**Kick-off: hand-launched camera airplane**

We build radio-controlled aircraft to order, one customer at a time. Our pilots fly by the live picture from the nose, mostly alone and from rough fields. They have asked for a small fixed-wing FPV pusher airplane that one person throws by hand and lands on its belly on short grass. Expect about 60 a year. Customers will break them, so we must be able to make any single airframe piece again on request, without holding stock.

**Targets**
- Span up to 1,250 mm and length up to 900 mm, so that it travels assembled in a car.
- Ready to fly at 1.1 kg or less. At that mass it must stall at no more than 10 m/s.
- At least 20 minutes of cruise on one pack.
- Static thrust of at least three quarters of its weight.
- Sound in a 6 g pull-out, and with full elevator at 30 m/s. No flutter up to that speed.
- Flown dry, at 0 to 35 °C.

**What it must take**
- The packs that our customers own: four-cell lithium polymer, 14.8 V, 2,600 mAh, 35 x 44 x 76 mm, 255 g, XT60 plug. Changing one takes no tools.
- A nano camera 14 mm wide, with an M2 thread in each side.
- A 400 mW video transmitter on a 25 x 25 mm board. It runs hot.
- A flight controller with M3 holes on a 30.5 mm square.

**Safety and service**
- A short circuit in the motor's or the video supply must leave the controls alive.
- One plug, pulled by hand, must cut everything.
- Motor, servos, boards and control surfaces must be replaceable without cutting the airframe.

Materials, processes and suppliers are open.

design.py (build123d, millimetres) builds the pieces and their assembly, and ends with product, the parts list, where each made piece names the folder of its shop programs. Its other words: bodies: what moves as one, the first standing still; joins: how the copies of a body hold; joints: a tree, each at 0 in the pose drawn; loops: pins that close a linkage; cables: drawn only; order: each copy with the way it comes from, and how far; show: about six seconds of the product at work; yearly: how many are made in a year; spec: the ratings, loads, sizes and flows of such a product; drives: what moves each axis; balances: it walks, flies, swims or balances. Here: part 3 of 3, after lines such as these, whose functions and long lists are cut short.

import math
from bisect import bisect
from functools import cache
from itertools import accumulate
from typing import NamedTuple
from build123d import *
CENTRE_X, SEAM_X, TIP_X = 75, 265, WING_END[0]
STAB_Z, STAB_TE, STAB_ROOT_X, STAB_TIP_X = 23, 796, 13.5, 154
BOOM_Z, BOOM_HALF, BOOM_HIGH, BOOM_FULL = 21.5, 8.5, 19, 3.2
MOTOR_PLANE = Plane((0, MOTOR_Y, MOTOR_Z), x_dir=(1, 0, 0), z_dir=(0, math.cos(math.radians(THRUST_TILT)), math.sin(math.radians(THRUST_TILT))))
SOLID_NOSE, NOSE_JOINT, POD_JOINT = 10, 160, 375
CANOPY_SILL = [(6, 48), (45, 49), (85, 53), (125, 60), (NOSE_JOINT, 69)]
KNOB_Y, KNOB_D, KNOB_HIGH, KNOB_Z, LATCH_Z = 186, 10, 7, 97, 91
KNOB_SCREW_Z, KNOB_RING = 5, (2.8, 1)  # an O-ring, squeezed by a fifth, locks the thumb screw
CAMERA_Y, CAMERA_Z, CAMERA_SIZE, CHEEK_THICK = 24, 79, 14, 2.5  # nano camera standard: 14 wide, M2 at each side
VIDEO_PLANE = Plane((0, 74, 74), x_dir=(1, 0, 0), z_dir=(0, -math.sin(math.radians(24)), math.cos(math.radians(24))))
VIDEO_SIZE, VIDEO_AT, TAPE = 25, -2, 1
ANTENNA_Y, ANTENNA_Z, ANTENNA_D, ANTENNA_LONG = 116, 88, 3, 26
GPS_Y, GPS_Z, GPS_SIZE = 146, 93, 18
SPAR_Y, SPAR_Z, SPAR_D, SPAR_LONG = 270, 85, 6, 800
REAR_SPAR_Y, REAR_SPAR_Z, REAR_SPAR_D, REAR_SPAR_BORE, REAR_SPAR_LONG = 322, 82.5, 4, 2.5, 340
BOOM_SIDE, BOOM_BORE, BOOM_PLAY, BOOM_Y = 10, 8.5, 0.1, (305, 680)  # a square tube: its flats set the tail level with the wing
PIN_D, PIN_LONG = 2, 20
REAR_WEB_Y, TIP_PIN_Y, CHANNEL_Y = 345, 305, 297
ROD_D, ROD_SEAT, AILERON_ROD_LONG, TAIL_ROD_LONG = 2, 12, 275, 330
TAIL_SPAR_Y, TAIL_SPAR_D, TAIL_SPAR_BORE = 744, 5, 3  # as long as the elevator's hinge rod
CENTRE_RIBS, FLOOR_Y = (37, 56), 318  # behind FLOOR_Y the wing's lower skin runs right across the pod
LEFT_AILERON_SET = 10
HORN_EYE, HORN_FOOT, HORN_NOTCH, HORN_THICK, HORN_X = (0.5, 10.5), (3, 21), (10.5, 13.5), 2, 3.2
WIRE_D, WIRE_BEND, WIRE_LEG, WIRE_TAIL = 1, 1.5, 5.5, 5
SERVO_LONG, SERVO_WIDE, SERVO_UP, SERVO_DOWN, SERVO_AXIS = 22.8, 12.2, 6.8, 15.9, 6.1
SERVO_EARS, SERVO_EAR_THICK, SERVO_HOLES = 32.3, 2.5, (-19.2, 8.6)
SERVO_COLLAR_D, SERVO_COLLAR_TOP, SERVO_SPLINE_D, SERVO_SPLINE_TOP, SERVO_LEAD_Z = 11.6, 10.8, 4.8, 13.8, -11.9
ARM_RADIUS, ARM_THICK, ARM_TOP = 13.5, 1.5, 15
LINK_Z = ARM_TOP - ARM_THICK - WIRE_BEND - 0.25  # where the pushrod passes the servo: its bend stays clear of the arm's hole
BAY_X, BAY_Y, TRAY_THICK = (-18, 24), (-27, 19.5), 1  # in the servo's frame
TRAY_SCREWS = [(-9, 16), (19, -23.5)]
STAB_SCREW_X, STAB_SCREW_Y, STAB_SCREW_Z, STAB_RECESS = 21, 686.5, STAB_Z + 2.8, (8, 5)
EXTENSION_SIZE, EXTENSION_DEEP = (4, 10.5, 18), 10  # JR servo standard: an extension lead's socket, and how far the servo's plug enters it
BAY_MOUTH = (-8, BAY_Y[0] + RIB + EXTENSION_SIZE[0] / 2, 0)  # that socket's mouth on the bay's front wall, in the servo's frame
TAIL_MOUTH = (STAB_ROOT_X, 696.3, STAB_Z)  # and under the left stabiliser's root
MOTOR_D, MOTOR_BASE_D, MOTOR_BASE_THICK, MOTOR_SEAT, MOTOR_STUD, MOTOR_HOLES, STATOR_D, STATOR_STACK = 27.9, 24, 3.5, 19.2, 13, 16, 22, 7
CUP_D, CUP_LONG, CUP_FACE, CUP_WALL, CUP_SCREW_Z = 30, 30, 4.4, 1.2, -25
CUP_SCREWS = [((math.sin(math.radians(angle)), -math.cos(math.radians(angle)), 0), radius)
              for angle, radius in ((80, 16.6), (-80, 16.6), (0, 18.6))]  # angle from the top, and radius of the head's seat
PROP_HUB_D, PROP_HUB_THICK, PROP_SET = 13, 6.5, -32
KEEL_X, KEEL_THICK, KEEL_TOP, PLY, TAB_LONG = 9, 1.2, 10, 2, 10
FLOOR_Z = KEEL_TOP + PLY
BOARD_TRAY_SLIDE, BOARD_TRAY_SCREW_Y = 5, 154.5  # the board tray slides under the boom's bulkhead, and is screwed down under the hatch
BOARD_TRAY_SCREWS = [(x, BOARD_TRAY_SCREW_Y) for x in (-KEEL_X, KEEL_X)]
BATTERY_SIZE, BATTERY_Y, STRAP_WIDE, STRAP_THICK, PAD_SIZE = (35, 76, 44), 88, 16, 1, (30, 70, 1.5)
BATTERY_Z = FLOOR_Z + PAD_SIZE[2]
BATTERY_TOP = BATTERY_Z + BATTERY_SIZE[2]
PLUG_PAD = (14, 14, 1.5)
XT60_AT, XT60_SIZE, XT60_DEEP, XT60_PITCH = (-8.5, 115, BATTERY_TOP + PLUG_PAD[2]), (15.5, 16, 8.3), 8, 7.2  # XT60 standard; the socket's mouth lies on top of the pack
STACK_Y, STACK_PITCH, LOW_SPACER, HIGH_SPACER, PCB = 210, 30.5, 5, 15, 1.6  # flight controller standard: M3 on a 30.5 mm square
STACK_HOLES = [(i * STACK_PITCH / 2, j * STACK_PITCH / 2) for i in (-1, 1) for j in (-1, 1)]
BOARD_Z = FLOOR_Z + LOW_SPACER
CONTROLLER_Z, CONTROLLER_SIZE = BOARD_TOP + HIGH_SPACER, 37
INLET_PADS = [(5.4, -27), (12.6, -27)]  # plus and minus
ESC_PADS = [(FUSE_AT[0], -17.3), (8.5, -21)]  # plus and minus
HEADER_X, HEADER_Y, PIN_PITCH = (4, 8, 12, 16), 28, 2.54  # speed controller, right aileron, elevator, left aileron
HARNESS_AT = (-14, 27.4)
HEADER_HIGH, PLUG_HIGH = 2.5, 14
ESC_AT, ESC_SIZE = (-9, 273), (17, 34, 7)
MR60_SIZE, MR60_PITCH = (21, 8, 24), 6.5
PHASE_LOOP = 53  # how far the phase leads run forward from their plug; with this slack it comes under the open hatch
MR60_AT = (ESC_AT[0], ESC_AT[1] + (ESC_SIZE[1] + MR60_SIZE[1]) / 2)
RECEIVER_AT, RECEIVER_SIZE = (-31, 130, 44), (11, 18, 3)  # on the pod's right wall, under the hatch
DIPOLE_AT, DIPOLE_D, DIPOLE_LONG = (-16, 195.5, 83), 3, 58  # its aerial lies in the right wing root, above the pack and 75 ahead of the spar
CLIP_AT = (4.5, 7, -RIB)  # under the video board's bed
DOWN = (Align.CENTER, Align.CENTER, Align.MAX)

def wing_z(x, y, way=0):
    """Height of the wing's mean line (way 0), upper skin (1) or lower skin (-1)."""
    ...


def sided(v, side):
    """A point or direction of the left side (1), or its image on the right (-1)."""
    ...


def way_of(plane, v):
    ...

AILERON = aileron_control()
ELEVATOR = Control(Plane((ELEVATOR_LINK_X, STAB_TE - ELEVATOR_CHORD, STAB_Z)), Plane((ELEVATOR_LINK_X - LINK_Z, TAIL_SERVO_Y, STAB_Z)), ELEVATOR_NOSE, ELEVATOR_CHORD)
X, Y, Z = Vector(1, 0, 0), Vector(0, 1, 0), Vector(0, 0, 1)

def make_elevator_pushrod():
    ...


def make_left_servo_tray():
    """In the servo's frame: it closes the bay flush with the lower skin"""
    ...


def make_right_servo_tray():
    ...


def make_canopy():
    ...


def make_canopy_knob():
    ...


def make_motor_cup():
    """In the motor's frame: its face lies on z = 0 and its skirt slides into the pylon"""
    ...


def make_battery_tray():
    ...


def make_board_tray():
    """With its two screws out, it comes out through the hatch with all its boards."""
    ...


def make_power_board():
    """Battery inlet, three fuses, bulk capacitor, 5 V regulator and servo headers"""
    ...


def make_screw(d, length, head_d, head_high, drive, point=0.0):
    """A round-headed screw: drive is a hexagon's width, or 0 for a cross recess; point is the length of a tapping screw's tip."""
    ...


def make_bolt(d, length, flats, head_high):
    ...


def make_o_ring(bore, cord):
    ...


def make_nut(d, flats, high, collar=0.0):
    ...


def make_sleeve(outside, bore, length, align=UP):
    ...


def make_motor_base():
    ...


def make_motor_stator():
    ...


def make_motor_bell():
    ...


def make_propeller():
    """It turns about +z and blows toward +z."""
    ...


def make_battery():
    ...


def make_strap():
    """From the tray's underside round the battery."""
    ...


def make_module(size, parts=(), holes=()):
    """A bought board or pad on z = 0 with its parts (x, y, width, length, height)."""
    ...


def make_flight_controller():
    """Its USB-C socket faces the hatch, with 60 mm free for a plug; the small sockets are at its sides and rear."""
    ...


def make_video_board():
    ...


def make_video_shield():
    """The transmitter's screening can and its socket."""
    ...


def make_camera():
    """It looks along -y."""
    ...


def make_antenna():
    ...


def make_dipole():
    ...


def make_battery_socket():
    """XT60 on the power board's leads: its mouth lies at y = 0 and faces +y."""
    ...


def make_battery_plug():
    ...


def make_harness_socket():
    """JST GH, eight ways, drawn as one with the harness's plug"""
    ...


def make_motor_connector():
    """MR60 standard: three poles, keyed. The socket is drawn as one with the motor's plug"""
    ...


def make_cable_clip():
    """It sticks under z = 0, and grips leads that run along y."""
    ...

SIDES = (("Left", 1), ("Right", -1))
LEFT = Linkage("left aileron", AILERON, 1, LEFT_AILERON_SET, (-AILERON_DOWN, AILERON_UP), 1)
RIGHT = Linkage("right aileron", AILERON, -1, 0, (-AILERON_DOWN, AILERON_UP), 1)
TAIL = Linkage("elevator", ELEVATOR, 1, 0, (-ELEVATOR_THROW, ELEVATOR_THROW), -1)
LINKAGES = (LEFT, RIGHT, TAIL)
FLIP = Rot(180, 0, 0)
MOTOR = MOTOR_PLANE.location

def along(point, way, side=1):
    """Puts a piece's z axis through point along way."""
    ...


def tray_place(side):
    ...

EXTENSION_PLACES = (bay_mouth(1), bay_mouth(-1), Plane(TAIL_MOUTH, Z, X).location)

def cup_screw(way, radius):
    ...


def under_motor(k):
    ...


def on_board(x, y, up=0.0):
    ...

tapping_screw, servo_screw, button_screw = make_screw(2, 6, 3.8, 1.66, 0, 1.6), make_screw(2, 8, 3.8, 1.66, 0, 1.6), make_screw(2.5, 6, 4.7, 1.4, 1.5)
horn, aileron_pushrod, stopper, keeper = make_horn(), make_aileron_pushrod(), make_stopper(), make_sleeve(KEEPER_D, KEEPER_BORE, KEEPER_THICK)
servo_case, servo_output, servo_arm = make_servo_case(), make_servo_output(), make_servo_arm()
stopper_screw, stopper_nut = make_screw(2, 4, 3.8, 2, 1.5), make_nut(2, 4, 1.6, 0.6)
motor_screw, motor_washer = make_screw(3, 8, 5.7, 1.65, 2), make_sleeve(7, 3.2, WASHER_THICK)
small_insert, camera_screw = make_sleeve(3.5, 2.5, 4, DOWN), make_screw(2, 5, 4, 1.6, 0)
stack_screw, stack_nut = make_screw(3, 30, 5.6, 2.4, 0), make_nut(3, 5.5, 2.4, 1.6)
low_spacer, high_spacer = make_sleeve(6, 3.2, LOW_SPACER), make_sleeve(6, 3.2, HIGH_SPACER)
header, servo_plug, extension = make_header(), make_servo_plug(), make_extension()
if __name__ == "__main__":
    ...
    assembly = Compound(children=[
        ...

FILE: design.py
        TAIL.wire() * make_elevator_pushrod(),  # Elevator pushrod-1
        *[k.wire() * Pos(0, 0, ARM_TOP - LINK_Z + 0.1) * keeper for k in LINKAGES],  # Pushrod keeper
        *[k.wire(True) * stopper for k in LINKAGES],  # Stopper
        *[k.wire(True) * Pos(0, 0, -4 - WIRE_D / 2) * FLIP * stopper_screw for k in LINKAGES],  # Stopper screw
        *[k.wire(True) * Pos(0, 0, HORN_X + HORN_THICK / 2 + 0.1) * stopper_nut for k in LINKAGES],  # Stopper nut
        *[k.case() * servo_case for k in LINKAGES],  # Servo case
        *[k.arm() * servo_output for k in LINKAGES],  # Servo output
        *[k.arm() * servo_arm for k in LINKAGES],  # Servo arm
        tray_place(1) * make_left_servo_tray(),  # Left servo tray-1
        tray_place(-1) * make_right_servo_tray(),  # Right servo tray-1
        *[k.case() * Pos(x, 0, SERVO_EAR_THICK) * servo_screw for k in LINKAGES for x in SERVO_HOLES],  # Servo screw
        *[tray_place(side) * Pos(side * x, y, -SERVO_WIDE / 2 - TRAY_THICK) * FLIP * tapping_screw for _, side in SIDES for x, y in TRAY_SCREWS],  # Tapping screw
        *[Pos(side * STAB_SCREW_X, STAB_SCREW_Y, STAB_SCREW_Z) * tapping_screw for _, side in SIDES],  # Tapping screw
        MOTOR * make_motor_cup(),  # Motor cup-1
        *[cup_screw(way, CUP_D / 2 - 0.15) * small_insert for way, _ in CUP_SCREWS],  # Cup insert
        *[cup_screw(*at) * button_screw for at in CUP_SCREWS[:2]],  # Cup side screw
        cup_screw(*CUP_SCREWS[2]) * make_screw(2.5, 8, 4.7, 1.4, 1.5),  # Cup top screw-1
        MOTOR * make_motor_base(),  # Motor base-1
        MOTOR * make_motor_stator(),  # Motor stator-1
        MOTOR * make_motor_bell(),  # Motor bell-1
        *[under_motor(k) * motor_washer for k in range(4)],  # Motor washer
        *[under_motor(k) * FLIP * motor_screw for k in range(4)],  # Motor screw
        MOTOR * Pos(0, 0, MOTOR_SEAT) * Rot(0, 0, PROP_SET) * make_propeller(),  # Propeller-1
        MOTOR * Pos(0, 0, MOTOR_SEAT + PROP_HUB_THICK) * make_nut(5, 8, 4.7, 1.5),  # Propeller nut-1
        Pos(0, 0, KEEL_TOP) * make_battery_tray(),  # Battery tray-1
        Pos(0, BATTERY_Y, FLOOR_Z) * make_module(PAD_SIZE),  # Battery pad-1
        Pos(0, BATTERY_Y, BATTERY_Z) * make_battery(),  # Battery-1
        Pos(0, BATTERY_Y, KEEL_TOP) * make_strap(),  # Battery strap-1
        Pos(0, 0, KEEL_TOP) * make_board_tray(),  # Board tray-1
        *[Pos(x, y, KEEL_TOP) * small_insert for x, y in BOARD_TRAY_SCREWS],  # Tray insert
        *[Pos(x, y, FLOOR_Z) * button_screw for x, y in BOARD_TRAY_SCREWS],  # Tray screw
        Pos(0, STACK_Y, BOARD_Z) * make_power_board(),  # Power board-1
        Pos(XT60_AT[0], XT60_AT[1] - XT60_SIZE[1] / 2, BATTERY_TOP) * make_module(PLUG_PAD),  # Plug pad-1
        Pos(XT60_AT) * make_battery_socket(),  # Battery socket-1
        Pos(XT60_AT) * make_battery_plug(),  # Battery plug-1
        *[Pos(on_board(x, HEADER_Y)) * header for x in HEADER_X],  # Servo header
        *[Pos(on_board(x, HEADER_Y, HEADER_HIGH)) * servo_plug for x in HEADER_X],  # Servo plug
        *[place * Pos(0, 0, -EXTENSION_DEEP) * servo_plug for place in EXTENSION_PLACES],  # Servo plug
        *[place * extension for place in EXTENSION_PLACES[:2]],  # Aileron extension
        EXTENSION_PLACES[2] * extension,  # Elevator extension-1
        Pos(on_board(*HARNESS_AT)) * make_harness_socket(),  # Harness socket-1
        Pos(0, STACK_Y, CONTROLLER_Z) * make_flight_controller(),  # Flight controller-1
        *[Pos(x, STACK_Y + y, KEEL_TOP) * FLIP * stack_screw for x, y in STACK_HOLES],  # Stack screw
        *[Pos(x, STACK_Y + y, FLOOR_Z) * low_spacer for x, y in STACK_HOLES],  # Low spacer
        *[Pos(on_board(x, y)) * high_spacer for x, y in STACK_HOLES],  # High spacer
        *[Pos(x, STACK_Y + y, CONTROLLER_Z + PCB) * stack_nut for x, y in STACK_HOLES],  # Stack nut
        Pos(*ESC_AT, FLOOR_Z) * make_module((*ESC_SIZE[:2], ESC_SIZE[2] - 1.5), [(0, 0, 14, 24, 1.5)]),  # Speed controller-1
        Pos(*MR60_AT, FLOOR_Z) * make_motor_connector(),  # Motor connector-1
        Plane(RECEIVER_AT, -Z, X).location * make_module(RECEIVER_SIZE, [(-2.5, 7, 3, 3, 1.2)]),  # Receiver-1
        along(DIPOLE_AT, -X) * make_dipole(),  # Receiver aerial-1
        Location() * make_canopy(),  # Canopy-1
        Pos(0, KNOB_Y, KNOB_Z) * make_canopy_knob(),  # Canopy knob-1
        Pos(0, KNOB_Y, KNOB_Z + KNOB_SCREW_Z) * make_bolt(3, 16, 5.5, 2),  # Canopy screw-1
        Pos(0, KNOB_Y, KNOB_Z + 0.4 * KNOB_RING[1]) * make_o_ring(*KNOB_RING),  # Knob ring-1
        Pos(0, KNOB_Y, LATCH_Z) * make_sleeve(4, 3, 4, DOWN),  # Canopy insert-1
        Pos(0, CAMERA_Y, CAMERA_Z) * make_camera(),  # Camera-1
        *[along((CAMERA_SIZE / 2 + CHEEK_THICK, CAMERA_Y, CAMERA_Z), X, side) * camera_screw for _, side in SIDES],  # Camera screw
        VIDEO_PLANE.location * Pos(0, VIDEO_AT, 0) * make_module((VIDEO_SIZE - 4, VIDEO_SIZE - 4, TAPE)),  # Video tape-1
        VIDEO_PLANE.location * Pos(0, VIDEO_AT, TAPE) * make_video_board(),  # Video board-1
        VIDEO_PLANE.location * Pos(0, VIDEO_AT, TAPE + 1) * make_video_shield(),  # Video shield-1
        VIDEO_PLANE.location * Pos(*CLIP_AT) * make_cable_clip(),  # Cable clip-1
        Pos(0, ANTENNA_Y, ANTENNA_Z) * make_antenna(),  # Antenna-1
        Pos(0, GPS_Y, GPS_Z) * FLIP * make_module((GPS_SIZE, GPS_SIZE, 5), [(0, 0, 12, 12, 1.5)]),  # Satellite module-1
    ])


def printed(name, colour):
    return {name: {"folder": name.lower().replace(" ", "_"), "material": "ASA", "finish": colour}}


def bought(name, finish, material, grams, **more):
    return {"bought": name, "finish": finish, "material": material, "grams": grams, **more}


def carbon(name, d, length, bore=0.0):
    return bought(name, "black plastic", "carbon fibre", round(math.pi / 4 * (d * d - bore * bore) * length * 0.00155, 1))


def thread(male, d, pitch, start, end):
    return {"male": male, "d": d, "pitch": pitch, "from": list(start), "to": list(end)}


def copies(name, *numbers):
    return [f"{name}-{n}" for n in numbers]


def put(names, way=None, travel=0.0, **more):
    names = [names] if isinstance(names, str) else names
    return {"put": names, **({"from": list(way), "travel": travel} if way is not None else {}), **more}


def cable(d, finish, *stops):
    """A lead on the airframe through points; a point may be paired with its direction, and the others take theirs from their neighbours."""
    points = [Vector(s[0] if len(s) == 2 else s) for s in (tuple(s) for s in stops)]
    ways = [Vector(tuple(s)[1]) if len(tuple(s)) == 2 else (points[k + 1] - points[k]).normalized() + (points[k] - points[k - 1]).normalized() for k, s in enumerate(stops)]
    return {"d": d, "finish": finish, "through": [["airframe", list(p), list(w.normalized())] for p, w in zip(points, ways)]}


def into_plug(x):
    """The last stretch of a lead, down into its plug."""
    return (on_board(x, HEADER_Y, HEADER_HIGH + PLUG_HIGH + 6), -Z), (on_board(x, HEADER_Y, HEADER_HIGH + PLUG_HIGH), -Z)


def service_loop(x):
    """A servo's lead ends in a loop, so that the board tray can be drawn forward until its plugs lie under the hatch."""
    y = STACK_Y + HEADER_Y
    return ((x, y + 22, 66), -Y), ((x, y - 18, 66), -Y), ((x, y - 27, 57), -Z), ((x, y - 18, 48), Y), ((x, y - 6, 47), Y), *into_plug(x)


def aileron_leads(side, header_x):
    """The servo's own lead, which lies in a loop beside its bay, and the extension from the bay to the power board."""
    def in_bay(x, y, z, way):
        return sided(AILERON.servo.from_local_coords((x, y, z)), side), sided(way_of(AILERON.servo, way), side)

    x, y, _ = BAY_MOUTH
    plug, socket = x - EXTENSION_DEEP + PLUG_HIGH, x - EXTENSION_SIZE[2]
    own = [(SERVO_LEAD_Z, SERVO_AXIS - 1, 0, Y), (SERVO_LEAD_Z, SERVO_AXIS + 0.5, 0, Y), (SERVO_LEAD_Z - 4.5, SERVO_AXIS + 5, 0, -X), (-58, 3, 2, -X), (-68, -7, 3, -Y), (-58, -17, 5, X),
           (socket, y, 8, X), (plug, y, 8, X), (plug + 4, y, 4, -Z), (plug, y, 0, -X)]
    in_wing = [((side * x, CHANNEL_Y, wing_z(x, CHANNEL_Y)), -X * side) for x in (REAR_SPAR_LONG / 2, CENTRE_X, CENTRE_RIBS[1], CENTRE_RIBS[0])]
    return [cable(1.2, "orange plastic", *(in_bay(*stop) for stop in own)),
            cable(1.2, "orange plastic", in_bay(socket, y, 0, -X), *in_wing, (side * 18, 286, 74), *service_loop(header_x))]


def elevator_leads(header_x):
    """The servo's own lead, which lies in a loop in the left stabiliser half, and the extension through the boom."""
    x, y, z = TAIL_MOUTH
    start, socket = ELEVATOR.servo.from_local_coords((SERVO_LEAD_Z, 1 - SERVO_AXIS, 0)), x - EXTENSION_SIZE[2]
    return [cable(1.2, "orange plastic", (start, -Y), (start - Y, -Y), ((start.X, 703.9, 27), Z), ((start.X + 4, 703.9, 31), X), ((4, 703.9, 31), X), ((20, 703.9, 21), X),
                  ((66, 706, z), X), ((72, 700, z), -Y), ((66, 694, z), -X), ((x - EXTENSION_DEEP + PLUG_HIGH, y, z), -X)),
            cable(1.2, "orange plastic", ((socket, y, z), -X), ((socket - 4, y - 4, z), -Y), ((-3, BOOM_Y[1] + 2, BOOM_Z), -Y), ((3, BOOM_Y[0] - 3, BOOM_Z), -Y),
                  (7, 288, 30), (header_x, 276, 56), *service_loop(header_x))]


def phase_lead(k):
    """From the motor's plug, in a loop that lets the board tray or the motor's cup come out, and up the pylon."""
    x, y = MR60_AT[0] + MR60_PITCH * k, MR60_AT[1]
    loop = [((x, y, FLOOR_Z + MR60_SIZE[2]), Z), ((x, y - 9, 45), -Y), ((x, y - PHASE_LOOP, 45), -Y), ((x, y - PHASE_LOOP - 8, 53), Z), ((x, y - PHASE_LOOP, 61), Y), ((x, y - 10, 61), Y)]
    in_cup = [(MOTOR_PLANE.from_local_coords((1.25 * k, 11.7 - 2.2 * abs(k), z)), MOTOR_PLANE.z_dir) for z in (-CUP_LONG - 6, -CUP_FACE - 3, MOTOR_BASE_THICK + 0.4)]
    return cable(2.4, "black rubber", *loop, ((2.8 * k, 303, 80), Z), *in_cup)


def supply_leads(k, finish):
    """One pole (k = -1 plus, 1 minus): from the battery to its plug, from the socket to the power board, and from there to the speed controller."""
    x, z, inlet, pad = XT60_AT[0] - k * XT60_PITCH / 2, XT60_AT[2] + XT60_SIZE[2] / 2, INLET_PADS[k > 0], ESC_PADS[k > 0]
    pack, socket, aft, end = BATTERY_Y + BATTERY_SIZE[1] / 2, XT60_AT[1] - XT60_SIZE[1], 17.8 + 1.8 * k, ESC_AT[0] + 4 + 2 * k
    return [cable(3.2, finish, ((x, pack, z - 22), Y), ((x, pack + 11, z - 11), Z), ((x, pack, z), -Y), ((x, XT60_AT[1] + XT60_SIZE[1] - XT60_DEEP, z), -Y)),
            cable(3.2, finish, ((x, socket, z), -Y), (((x + aft) / 2, socket - (aft - x) / 2, z), X), ((aft, socket, z), Y), ((aft, pack, z), Y), ((aft, pack + 18, z - 18), -Z),
                  (on_board(inlet[0], inlet[1] - 11, 11), Y), (on_board(*inlet), -Z)),
            cable(2.4, finish, (on_board(*pad), Z), (on_board(pad[0], pad[1] + 10, 10), Y), (on_board(end, 26, 9), Y),
                  ((end, ESC_AT[1] - ESC_SIZE[1] / 2, FLOOR_Z + 3), Y))]


def canopy_core(k):
    """One of four cores from the flight controller, in a loop that lets the canopy lie beside the pod, and through the clip."""
    step, edge = 1.1 * k, -CONTROLLER_SIZE / 2
    out, x, z = -20 - step, CLIP_AT[0] + step, CLIP_AT[2] - 1.5
    loop = [((out, 152, 44), -Y), ((out, 143, 53), Z), ((out, 152, 62), Y), ((out, 171, 62), Y), ((out, 179, 70), Z), ((out, 171, 78), -Y), (out, 120, 72)]
    return [at_controller(edge, step - 5, -X), at_controller(edge - 5.5 - step, -10.5, -Y), *loop,
            on_video(-x - 3, -1, -5, -Y), on_video(-1.5, -x - 2.5, -4, X), on_video(x, -1, z, Y), on_video(x, 10, z, Y)]


def video_lead(k, finish):
    """Plus, minus and the video signal with its overlay, on to the video board."""
    x = CLIP_AT[0] + 1.1 * k
    return cable(1, finish, *canopy_core(k), on_video(x, 18.5, -6.5, Y), on_video(x, 22.5, -2.5, Z), on_video(x, 18.5, 1.5, -Y), on_video(x, VIDEO_AT + VIDEO_SIZE / 2, 1.5, -Y))

def camera_signal():
    """The fourth core passes beside the video board, and brings the camera's signal to the flight controller."""
    x = VIDEO_SIZE / 2 + 0.9
    return cable(1, "yellow rubber", *canopy_core(1.5), on_video(9, 18.5, -6.5, Y), on_video(10, 22.5, -2.5, Z), on_video(10.5, 18.5, 1.5, -Y), on_video(x, 9, 1.5, -Y),
                 on_video(x, 1, 1.5, -Y), on_video(x, -5, 3.6, Z - 2 * Y), on_video(9, -11, 6.5, -X - Y + Z / 2), ((2.5, 52, 77), -Y), (1, 42, 77), ((1, CAMERA_Y + 6.5, CAMERA_Z), -Y))


def on_video(x, y, z, way):
    return VIDEO_PLANE.from_local_coords((x, y, z)), way_of(VIDEO_PLANE, way)


def at_controller(x, y, way):
    """A place at the height of the flight controller's sockets."""
    return (x, STACK_Y + y, CONTROLLER_Z + PCB + 1.5), way


def linkage_steps(n, k, pushrod):
    """The wire's leg and the stopper's stud go sideways into arm and horn together."""
    out, wire = sided(k.control.hinge.x_dir, k.side), k.wire(True).position - k.wire().position
    return [{"group": f"{k.name} link", "steps": [put(pushrod), put(f"Stopper-{n}", wire.normalized(), 2 * WIRE_TAIL)]},
            put(f"@{k.name} link", path=[list(-out * 4.6), [0, 0, 30]]), put([f"Stopper nut-{n}", f"Pushrod keeper-{n}"], out, 6), put(f"Stopper screw-{n}", -out, 6)]


def wing_steps(n, hand, k):
    """The extension lead is laid through the inner panel while both its ends are open."""
    side, hinge, servo = k.side, AILERON.hinge, AILERON.servo
    out, slant, down = X * side, sided(hinge.x_dir, side), -sided(servo.z_dir, side)
    up = k.surface().z_axis.direction
    return [put(f"{hand} inner panel-1", out, SPAR_LONG / 2), put(f"Aileron extension-{n}", slant, 35), put(f"Joint pin-{3 + n}", out, PIN_LONG), put(f"{hand} outer panel-1", out, 150),
            put(f"Joint pin-{5 + n}", slant, PIN_LONG), put(f"{hand} wing tip-1", slant, 20),
            {"group": k.name, "steps": [put(f"{hand} aileron-1"), put(f"Horn-{n}", up, 15)]}, put(f"@{k.name}", sided(hinge.y_dir, side), 30),
            put(f"Aileron hinge rod-{n}", slant, AILERON_ROD_LONG), put(f"Servo plug-{4 + n}", path=[list(slant * (EXTENSION_DEEP + 1)), list(down * 30)]),
            {"group": f"{k.name} servo", "steps": [put(f"{hand} servo tray-1"), put([f"Servo {part}-{n}" for part in ("case", "output", "arm")], -down, 20),
                                                   put(copies("Servo screw", 2 * n - 1, 2 * n), slant, 10)]},
            put(f"@{k.name} servo", down, 30), put(copies("Tapping screw", 2 * n - 1, 2 * n), down, 10), *linkage_steps(n, k, f"Aileron pushrod-{n}")]


WHITE, RED = "#e4e8ec plastic", "#c81e24 plastic"
SERVO = "9 g micro servo with a 15 mm arm and a 180 mm lead, 5 V, 0.7 A, 0.15 N m"
OUTRUNNER = "2207 brushless outrunner motor, 1750 rpm/V, 25 V, 36 A, M5 shaft"
TRANSMITTER = "video transmitter 5.8 GHz 400 mW, 7 to 26 V, 25 x 25, with thermal cut-back at 100 C"
SERVO_STALL, SERVO_SPEED, LEVER = 0.15, 500, HORN_EYE[1] / ARM_RADIUS
CORES = ((-1, "red rubber"), (0, "black rubber"), (1, "#403820 rubber"))  # plus, minus and signals
FOUR, MOTOR_WAY = (1, 2, 3, 4), MOTOR_PLANE.z_dir
PUSHRODS = ("Aileron pushrod-1", "Aileron pushrod-2", "Elevator pushrod-1")
SURFACES = (["Left aileron-1"], ["Right aileron-1"], ["Left elevator-1", "Right elevator-1", "Joint pin-8"])
EXTENSIONS = ("Aileron extension-1", "Aileron extension-2", "Elevator extension-1")

product = {
    "name": "Printed FPV pusher airplane",
    "yearly": 60,
    "balances": True,
    "pieces": {
        # Wing, tail and the pod behind the nose joint are of lightweight foaming ASA, printed hot at 70% flow (0.75 g/cm3); nose, canopy,
        # ailerons and the small pieces are of plain ASA. Both grades are named here as ASA
        **{name: piece for part in ("Wing centre", "Pod nose", "Pod tail", "Boom sleeve", "Tail socket", "Fin", "Canopy knob") for name, piece in printed(part, WHITE).items()},
        **{name: piece for part, colour in (("stabiliser", WHITE), ("stabiliser tip", RED), ("inner panel", WHITE), ("outer panel", WHITE), ("wing tip", RED),
                                            ("aileron", RED), ("elevator", RED), ("servo tray", WHITE))
           for hand, _ in SIDES for name, piece in printed(f"{hand} {part}", colour).items()},
        # ASA bears the heat of a closed car, of the video transmitter in the canopy, and of the motor on its cup.
        **printed("Canopy", RED), **printed("Horn", RED),
        **printed("Motor cup", WHITE), **printed("Boom bulkhead", WHITE),
        "Aileron pushrod": {"folder": "aileron_pushrod", "material": "stainless steel 304", "finish": "stainless steel"},
        "Elevator pushrod": {"folder": "elevator_pushrod", "material": "stainless steel 304", "finish": "stainless steel"},
        "Battery tray": {"folder": "battery_tray", "material": "plywood", "finish": "plywood"},
        "Board tray": {"folder": "board_tray", "material": "plywood", "finish": "plywood"},
        "Power board": {"folder": "power_board", "material": "FR4", "finish": "green plastic"},
        "Main spar": carbon("carbon rod 6 x 800", SPAR_D, SPAR_LONG),
        "Rear spar": carbon("carbon tube 4 x 2.5 x 340", REAR_SPAR_D, REAR_SPAR_LONG, REAR_SPAR_BORE),
        "Boom tube": bought("square carbon tube 10 x 10 x 375, 8.5 x 8.5 inside", "black plastic", "carbon fibre", 16.1),
        "Tail spar": carbon("carbon tube 5 x 3 x 330", TAIL_SPAR_D, TAIL_ROD_LONG, TAIL_SPAR_BORE),
        "Joint pin": carbon("carbon rod 2 x 20", PIN_D, PIN_LONG),
        "Aileron hinge rod": carbon("carbon rod 2 x 275", ROD_D, AILERON_ROD_LONG),
        "Tail rod": carbon("carbon rod 2 x 330", ROD_D, TAIL_ROD_LONG),
        "Servo case": bought(SERVO, "#141c30 plastic", "pa6, glass-filled", 8.3),
        "Servo output": bought(SERVO, "white plastic", "pom", 0.7),
        "Servo arm": bought(SERVO, "white plastic", "pom", 0.4),
        "Stopper": bought("pushrod linkage stopper for 1 mm wire, M2 stud with a plain neck", "nickel", "brass", 0.8,
                          threads=[thread(True, 2, 0.4, (0, 0, HORN_X + HORN_THICK / 2), (0, 0, HORN_X + 3.4)), thread(False, 2, 0.4, (0, 0, -4), (0, 0, 0))]),
        "Pushrod keeper": bought("glue-on keeper for 1 mm wire, ABS", "white plastic", "ABS", 0.02),
        "Stopper screw": {"bought": "ISO4762 M2x4", "finish": "stainless steel"},
        "Stopper nut": {"bought": "ISO10511 M2"},
        "Servo screw": {"bought": "TAPPING 2x8"},
        "Tapping screw": {"bought": "TAPPING 2x6"},
        "Motor base": bought(OUTRUNNER, "black anodised", "aluminium 7075", 4.6,
                             threads=[thread(False, 3, 0.5, (x, y, 0), (x, y, MOTOR_BASE_THICK)) for x in (-MOTOR_HOLES / 8 ** 0.5, MOTOR_HOLES / 8 ** 0.5) for y in (x, -x)]),
        "Motor stator": bought(OUTRUNNER, "copper", "copper on silicon steel", 13.9),
        "Motor bell": bought(OUTRUNNER, "black anodised", "aluminium and steel", 14.5, threads=[thread(True, 5, 0.8, (0, 0, MOTOR_SEAT), (0, 0, MOTOR_SEAT + MOTOR_STUD))]),
        "Motor screw": {"bought": "ISO7380 M3x8"},
        "Motor washer": {"bought": "DIN137 M3"},
        "Cup insert": {"bought": "INSERT M2.5x4"},
        "Cup side screw": {"bought": "ISO7380 M2.5x6", "finish": "stainless steel"},
        "Cup top screw": {"bought": "ISO7380 M2.5x8", "finish": "stainless steel"},
        "Propeller": bought("propeller 6 x 4, three blades, bore 5", RED, "PC", 5),
        "Propeller nut": {"bought": "ISO7040 M5"},
        "Battery": bought("lithium polymer battery pack 4S 14.8 V 2600 mAh 30C", "#30343c plastic", "lithium polymer", 255),
        "Battery pad": bought("self-adhesive hook-and-loop pad 30 x 70", "black fabric", "fabric", 1),
        "Battery strap": bought("hook-and-loop battery strap 16 x 200", "black fabric", "fabric", 2),
        "Plug pad": bought("self-adhesive hook-and-loop pad 14 x 14", "black fabric", "fabric", 0.1),
        "Battery socket": bought("XT60 socket for leads, 60 A", "yellow plastic", "PA6", 4),
        "Battery plug": bought("XT60 plug, 60 A", "yellow plastic", "PA6", 4),
        "Servo header": bought("pin header 1x3, 2.54 mm pitch, straight", "black plastic", "PBT and brass", 0.2),
        "Servo plug": bought("servo plug, three ways, 2.54 mm pitch, keyed", "black plastic", "PA6", 0.4),
        "Aileron extension": bought("servo extension lead 400 mm, three ways, keyed socket", "black plastic", "PA6", 0.8),
        "Elevator extension": bought("servo extension lead 600 mm, three ways, keyed socket", "black plastic", "PA6", 0.8),
        "Harness socket": bought("JST GH socket and plug, eight ways", "white plastic", "PA6", 0.5),
        "Flight controller": bought("flight controller F405 with gyro, accelerometer, barometer and video overlay, 5 V 0.3 A, 30.5 mm holes", "#1c2430 plastic", "FR4", 8),
        "Speed controller": bought("brushless speed controller 40 A, 7 to 25 V, with low-voltage cut-off, no 5 V outlet", "#20242c plastic", "FR4 in heat-shrink sleeve", 14),
        "Motor connector": bought("MR60 plug and socket, three poles, 60 A peak, 30 A continuous", "yellow plastic", "PA6", 8),
        "Receiver": bought("radio receiver 2.4 GHz with U.FL socket, 5 V 0.1 A", "#1c4030 plastic", "FR4", 1.5),
        "Receiver aerial": bought("sleeve dipole antenna 2.4 GHz on coaxial lead", "black plastic", "PVC and copper", 1),
        "Satellite module": bought("satellite positioning module 18 x 18, 5 V 0.05 A", "#c8b496 plastic", "FR4 and ceramic", 5),
        "Stack screw": {"bought": "ISO7045 M3x30"},
        "Stack nut": {"bought": "ISO10511 M3"},
        "Tray insert": {"bought": "INSERT M2.5x4"},
        "Tray screw": {"bought": "ISO7380 M2.5x6", "finish": "stainless steel"},
        "Low spacer": bought("round spacer M3 x 5, bore 3.2, outside 6, nylon", "natural white nylon", "pa6", 0.12),
        "High spacer": bought("round spacer M3 x 15, bore 3.2, outside 6, nylon", "natural white nylon", "pa6", 0.35),
        "Canopy screw": {"bought": "ISO4017 M3x16"},
        "Knob ring": {"bought": "ORING 2.8x1"},
        "Canopy insert": {"bought": "INSERT M3x4"},
        "Camera": bought("FPV nano camera 14 x 14, 5 V 0.12 A", "#18181a plastic", "ABS and glass", 3.5,
                         threads=[thread(False, 2, 0.4, (s * CAMERA_SIZE / 2, 0, 0), (s * (CAMERA_SIZE / 2 - 3.5), 0, 0)) for s in (-1, 1)]),
        "Camera screw": {"bought": "ISO7045 M2x5"},
        "Video tape": bought("double-sided foam tape 21 x 21 x 1", "black foam", "foam", 0.2),
        "Video board": bought(TRANSMITTER, "#1c2428 plastic", "FR4", 3.5),
        "Video shield": bought(TRANSMITTER, "nickel", "nickel silver", 1.5),
        "Cable clip": bought("self-adhesive cable clip 10 x 10", "natural white nylon", "pa6", 0.2),
        "Antenna": bought("whip antenna 5.8 GHz on coaxial lead", "black plastic", "PVC and copper", 1),
    },
    "bodies": {
        "airframe": [],
        "propeller": ["Motor bell-1", "Propeller-1", "Propeller nut-1"],
        **{name: members for n, k in enumerate(LINKAGES, 1) for name, members in (
            (k.name, [*SURFACES[n - 1], f"Horn-{n}"]), (f"{k.name} servo", [f"Servo output-{n}", f"Servo arm-{n}"]),
            (f"{k.name} pushrod", [PUSHRODS[n - 1], f"Pushrod keeper-{n}", f"Stopper-{n}", f"Stopper screw-{n}", f"Stopper nut-{n}"]))},
    },
    "joins": [
        *(["Wing centre-1", other, "glue"] for other in ("Pod nose-1", "Pod tail-1", "Boom bulkhead-1", "Boom tube-1", "Main spar-1", "Rear spar-1", "Receiver aerial-1", *copies("Joint pin", 1, 2, 3))),
        *(["Boom tube-1", other, "glue"] for other in ("Boom bulkhead-1", "Pod tail-1", "Boom sleeve-1", "Tail socket-1")),
        *(["Pod nose-1", other, "glue"] for other in ("Battery tray-1", *copies("Joint pin", 1, 2, 3))),
        # The tail's spar carries the stabiliser's halves; the screws only keep them on it. A half slides off with its tip, and frees the servo, its plug and the elevator's hinge rod.
        # An aileron's hinge rod is held by one drop of glue in the slot under the wing tip, far from the aileron, and is drawn out from there.
        *([a, b, "glue"] for n, (hand, _) in enumerate(SIDES, 1) for a, others in (
            (f"{hand} inner panel-1", ("Wing centre-1", "Main spar-1", "Rear spar-1", f"Joint pin-{3 + n}", f"Aileron extension-{n}")),
            (f"{hand} outer panel-1", (f"{hand} inner panel-1", "Main spar-1", f"Joint pin-{3 + n}", f"Joint pin-{5 + n}")),
            (f"{hand} wing tip-1", (f"{hand} outer panel-1", f"Joint pin-{5 + n}", f"Aileron hinge rod-{n}")),
            (f"{hand} stabiliser tip-1", (f"{hand} stabiliser-1",))) for b in others),
        *(["Tail socket-1", other, "glue"] for other in ("Fin-1", "Tail spar-1", "Elevator extension-1")),
        ["Left elevator-1", "Right elevator-1", "glue"], *([f"{hand} elevator-1", "Joint pin-8", "glue"] for hand, _ in SIDES),
        *([surface[0], f"Horn-{n}", "glue"] for n, surface in enumerate(SURFACES, 1)), *([wire, f"Pushrod keeper-{n}", "glue"] for n, wire in enumerate(PUSHRODS, 1)),
        ["Canopy knob-1", "Canopy screw-1", "glue"], ["Canopy-1", "Antenna-1", "glue"],
        # The knurled inserts are melted in with a hot iron
        *(["Motor cup-1", insert, "press"] for insert in copies("Cup insert", 1, 2, 3)), *(["Pod nose-1", insert, "press"] for insert in copies("Tray insert", 1, 2)),
        ["Wing centre-1", "Canopy insert-1", "press"],
        *(["Power board-1", part, "solder"] for part in ("Harness socket-1", *copies("Servo header", *FOUR))), ["Speed controller-1", "Motor connector-1", "solder"],
        # The plugs are pushed on by hand, and their sprung contacts hold them
        *([f"Servo header-{n}", f"Servo plug-{n}", "press"] for n in FOUR), *([socket, f"Servo plug-{n}", "press"] for n, socket in enumerate(EXTENSIONS, 5)),
        ["Battery socket-1", "Battery plug-1", "press"],
        # These stick by adhesive tape, and peel off
        ["Board tray-1", "Speed controller-1", "glue"], ["Pod nose-1", "Receiver-1", "glue"],
        *(["Canopy-1", part, "glue"] for part in ("Video tape-1", "Satellite module-1", "Cable clip-1")), ["Video tape-1", "Video board-1", "glue"],
        # Each pad is a hook half and a loop half, both self-adhesive, which are pulled apart to change the pack. The strap closes by hook and loop too
        *(["Battery pad-1", part, "glue"] for part in ("Battery tray-1", "Battery-1")), *(["Plug pad-1", part, "glue"] for part in ("Battery-1", "Battery socket-1")),
        ["Battery strap-1", "Battery-1", "tie"], ["Battery strap-1", "Battery tray-1", "tie"],
        # The screws of motor, cup, board tray, stoppers and camera have a nylon patch, which keeps them tight and does not attack ASA. It is not drawn
    ],
    # A servo turns 90 degrees each way, of which its linkage uses 32. Its hinge and its pushrod's have no range here, and follow the surface
    "joints": [
        {"name": "propeller", "type": "hinge", "on": "airframe", "moves": "propeller", "at": MOTOR_PLANE.origin, "axis": MOTOR_WAY},
        *(joint for k in LINKAGES for joint in (
            {"name": k.name, "type": "hinge", "on": "airframe", "moves": k.name, "at": k.surface().position, "axis": k.axis(), "range": [end - k.angle for end in k.travel]},
            {"name": f"{k.name} servo", "type": "hinge", "on": "airframe", "moves": f"{k.name} servo", "at": k.arm().position, "axis": k.axis()},
            {"name": f"{k.name} pushrod", "type": "hinge", "on": f"{k.name} servo", "moves": f"{k.name} pushrod", "at": k.wire().position, "axis": k.axis()})),
    ],
    "loops": [{"between": [f"{k.name} pushrod", k.name], "at": k.wire(True).position, "axis": k.axis()} for k in LINKAGES],
    # Full throttle gives about 20,000 rpm and 11 N of thrust at 26 A, for launch and climb; cruise takes 5 A. At 30 m/s a surface at full throw asks 0.035 N m.
    # Each servo works its surface through arm, pushrod and horn. It is listed at the surface's hinge, with the leverage at neutral
    "drives": [
        {"joint": "propeller", "by": ["Motor stator-1", "Motor bell-1"], "rated": 0.12, "peak": 0.19, "speed": 120000},
        *({"joint": k.name, "by": [f"Servo case-{n}", f"Servo output-{n}"], "rated": round(SERVO_STALL / 3 * LEVER, 3), "peak": round(SERVO_STALL * LEVER, 3),
           "speed": round(SERVO_SPEED / LEVER)} for n, k in enumerate(LINKAGES, 1)),
    ],
    # Drive rail, 14.8 V, 26 A at full throttle and 35 A for seconds: pack, 14 AWG leads, XT60 plug, 14 AWG leads, the power board's 30 A fuse, 16 AWG leads,
    #   40 A speed controller, MR60 plug, three 16 AWG phase leads, motor. The fuse is the weakest of these.
    # Control rail, 14.8 V, 1.2 A: a 3 A fuse of its own keeps it alive if another fuse blows. It feeds the step-down converter alone.
    # Video rail, 14.8 V, 0.3 A, behind a 1 A fuse of its own: by the eight-way harness to the flight controller, which measures the pack there
    #   and hands it on to the video transmitter. It has its own minus in the harness. The transmitter feeds the camera with 5 V.
    # 5 V rail, 3 A, from the power board's step-down converter: three servos (0.7 A each at stall) by extension leads with a socket at each servo,
    #   and by the harness the flight controller (0.3 A), which feeds receiver and satellite module by their four-core leads.
    # Signals: the flight controller's four outputs come down the harness to the headers of the speed controller and the three servos.
    #   The camera's signal goes to the flight controller's video input, and with the overlay from its output to the transmitter.
    #   Each servo reads its own potentiometer; the speed controller senses the rotor by its back-EMF. There are no brakes.
    # Launch: the flight controller keeps the motor stopped until half a second after its accelerometer has felt the throw.
    # Stop: the radio's arming switch and its failsafe cut the motor; pulling the XT60 plug, which lies on the pack under the canopy, cuts everything.
    #   As usual in an airplane, the pack has no cut-out of its own: the speed controller throttles back at 3.2 V a cell, and the controls stay alive.
    "cables": [
        *supply_leads(-1, "red rubber"), *supply_leads(1, "black rubber"), *(phase_lead(k) for k in (-1, 0, 1)),
        *aileron_leads(1, HEADER_X[3]), *aileron_leads(-1, HEADER_X[1]), *elevator_leads(HEADER_X[2]),
        cable(1.2, "white plastic", ((ESC_AT[0] - 5, ESC_AT[1] - ESC_SIZE[1] / 2, FLOOR_Z + 4), -Y), ((ESC_AT[0] - 5, 251, FLOOR_Z + 9), Z), ((HEADER_X[0], 249, 41), Z),
              ((HEADER_X[0], 243.5, 46.6), -Y), *into_plug(HEADER_X[0])),
        *(cable(1, finish, (on_board(HARNESS_AT[0], HARNESS_AT[1] + 2.5 * k, 7), Z), (-11 + k, 237 + 2 * k, 34), at_controller(2.5 * k - 4, CONTROLLER_SIZE / 2, -Y)) for k, finish in CORES),
        cable(1, "yellow plastic", (Vector(RECEIVER_AT) + (1.5, RECEIVER_SIZE[1] / 2, -3), Y), at_controller(-27.5, -55, Y), at_controller(-27.5, -3.5, Y), at_controller(-CONTROLLER_SIZE / 2, 5.5, X)),
        cable(1.1, "black rubber", (Vector(RECEIVER_AT) + (3.6, 8.5, 2.5), Y), (-26, NOSE_JOINT, 51), (-26, 184, 62), (Vector(DIPOLE_AT) - Z * 11, X), (Vector(DIPOLE_AT) + (5.5, 0, -5.5), Z), (DIPOLE_AT, -X)),
        *(video_lead(k - 0.5, finish) for k, finish in CORES), camera_signal(),
        cable(1, "yellow plastic", at_controller(CONTROLLER_SIZE / 2, -5, X), at_controller(24, -10.5, -Y), ((24, 140, 54), -Y), ((24, 132, 62), Z), ((23, 140, 70), Y), ((6, 161, 78), Y), ((2, 167, 84), Z),
              ((0, 161, GPS_Z - 3), -Y), ((0, GPS_Y + GPS_SIZE / 2, GPS_Z - 3), -Y)),
        *(cable(0.8, finish, ((k, CAMERA_Y + 6.5, CAMERA_Z), Y), (k, 45, 76), ((k + 1.5, 55, 77), Y), on_video(k + 3, -12.8, 3.8, -Z)) for k, finish in CORES[:2]),
        cable(1.1, "black rubber", on_video(-9, 8.5, 2.8, Y), on_video(-8, 15, 2.8, Y), on_video(-7, 20, -2, -Z), (-3, 106, 76), ((0, ANTENNA_Y, 83), Z), ((0, ANTENNA_Y, ANTENNA_Z), Z)),
    ],
    "order": [
        put("Wing centre-1"), put("Canopy insert-1", Z, 20), put("Receiver aerial-1", -X, DIPOLE_LONG + 5), put("Boom bulkhead-1", -Y, 160), put(copies("Joint pin", 1, 2, 3), -Y, PIN_LONG),
        {"group": "nose", "steps": [put("Pod nose-1"), put(copies("Tray insert", 1, 2), Z, 10), put("Battery tray-1", path=[[0, 0, PLY + 0.1], [0, 125, 0]]),
                                    put("Battery pad-1", Z, 90), put("Receiver-1", path=[[8, 0, 0], [0, 0, 60]])]}, put("@nose", -Y, 30),
        put("Boom tube-1", Y, 80), put("Pod tail-1", Y, 320), put("Boom sleeve-1", Y, 270), put("Tail socket-1", Y, 80), put("Elevator extension-1", X, 25), put("Fin-1", Z, 10),
        put([f"Servo {part}-3" for part in ("case", "output", "arm")], X, 30), put(copies("Servo screw", 5, 6), X, 15), put("Servo plug-7", X, 15), put("Tail spar-1", X, 200),
        {"group": "elevator", "steps": [put("Left elevator-1"), put("Joint pin-8", -X, PIN_LONG), put("Right elevator-1", -X, PIN_LONG), put("Horn-3", Z, 15)]},
        put("@elevator", Y, 30), put("Tail rod-1", X, TAIL_ROD_LONG),
        *(step for hand, side in SIDES for step in (
            {"group": f"{hand} stabiliser", "steps": [put(f"{hand} stabiliser-1"), put(f"{hand} stabiliser tip-1", X * side, 20)]}, put(f"@{hand} stabiliser", X * side, 170))),
        put(copies("Tapping screw", 5, 6), Z, 10), *linkage_steps(3, TAIL, PUSHRODS[2]),
        put(["Main spar-1", "Rear spar-1"], X, SPAR_LONG / 2 + CENTRE_X + 10), *wing_steps(1, "Left", LEFT), *wing_steps(2, "Right", RIGHT),
        {"group": "motor", "steps": [put("Motor cup-1"), *(put(f"Cup insert-{n}", way_of(MOTOR_PLANE, way), 8) for n, (way, _) in enumerate(CUP_SCREWS, 1)),
                                     put(["Motor base-1", "Motor stator-1", "Motor bell-1"], MOTOR_WAY, 10), put(copies("Motor washer", *FOUR), -MOTOR_WAY, CUP_LONG + 5),
                                     put(copies("Motor screw", *FOUR), -MOTOR_WAY, CUP_LONG + 5)]},
        put("@motor", MOTOR_WAY, CUP_LONG + 5),
        *(put(name, way_of(MOTOR_PLANE, way), 12) for name, (way, _) in zip((*copies("Cup side screw", 1, 2), "Cup top screw-1"), CUP_SCREWS)),
        {"group": "power board", "steps": [put("Power board-1"), put(["Harness socket-1", *copies("Servo header", *FOUR)], Z, 10)]},
        {"group": "stack", "steps": [put("Board tray-1"), put(copies("Stack screw", *FOUR), -Z, 35), put(copies("Low spacer", *FOUR), Z, 30), put("@power board", Z, 30),
                                     put(copies("High spacer", *FOUR), Z, 25), put("Flight controller-1", Z, 15), put(copies("Stack nut", *FOUR), Z, 10),
                                     put("Speed controller-1", Z, 15), put("Motor connector-1", Z, 15), put(copies("Servo plug", *FOUR), Z, 15)]},
        put("@stack", path=[[0, -BOARD_TRAY_SLIDE, 0], [0, 0, 22], [0, -95, 0], [0, 0, 23], [0, -45, 0], [0, 0, 70]]), put(copies("Tray screw", 1, 2), Z, 10),
        put("Battery-1", path=[[0, 0, 1], [0, 25, 0], [0, 0, 90]]), put("Battery strap-1", in_place="threaded"),
        put("Plug pad-1", Z, 50), put("Battery socket-1", Z, 50), put("Battery plug-1", path=[[0, XT60_DEEP + 1, 0], [0, 0, 50]]),
        {"group": "canopy", "steps": [put("Canopy-1"), put("Camera-1", -Y, 20), put("Camera screw-1", X, 8), put("Camera screw-2", -X, 8), put("Video tape-1", VIDEO_PLANE.z_dir, 15),
                                      put(["Video board-1", "Video shield-1"], VIDEO_PLANE.z_dir, 15), put("Antenna-1", Z, 15), put("Satellite module-1", -Z, 40),
                                      put("Cable clip-1", -VIDEO_PLANE.z_dir, 40)]},
        put("@canopy", turn={"at": [0, 14, CANOPY_SILL[0][1] + 0.2], "axis": [1, 0, 0], "angle": 6}, path=[[0, 5.5, 0.65], [0, 0, 60]]),
        {"group": "thumb screw", "steps": [put("Canopy knob-1"), put("Canopy screw-1", Z, 20), put("Knob ring-1", -Z, 15)]}, put("@thumb screw", Z, 20),
        put("Propeller-1", MOTOR_WAY, MOTOR_STUD + 2), put("Propeller nut-1", MOTOR_WAY, 10),
    ],
    "show": [
        {"move": {"left aileron": 28, "right aileron": -24, "propeller": 240}, "seconds": 1},
        {"move": {"left aileron": -34, "right aileron": 38, "propeller": 840}, "seconds": 1.2},
        {"move": {"left aileron": -LEFT_AILERON_SET, "right aileron": 0, "elevator": 28, "propeller": 1800}, "seconds": 1.2, "steady": True},
        {"move": {"elevator": -28, "propeller": 3000}, "seconds": 1.2, "steady": True},
        {"move": {"left aileron": 0, "elevator": 0, "propeller": 4320}, "seconds": 1.4, "steady": True},
    ],
    # With its foamed skins and its leads this one weighs about 935 g, and balances on its pips without ballast.
    # The loads are the thrust on a full pack, the pack in a 6 g pull-out, and full elevator at 30 m/s.
    "spec": {"grams": 935, "size": [1100, 796, None], "volts": 14.8,
             "loads": [{"on": "Propeller-1", "newtons": 13, "way": -MOTOR_WAY}, {"on": "Battery-1", "newtons": 15, "way": -Z},
                       *({"on": f"{hand} stabiliser-1", "newtons": 9, "way": -Z, "at": [side * 85, TAIL_SPAR_Y, STAB_Z + 4]} for hand, side in SIDES)]},
}
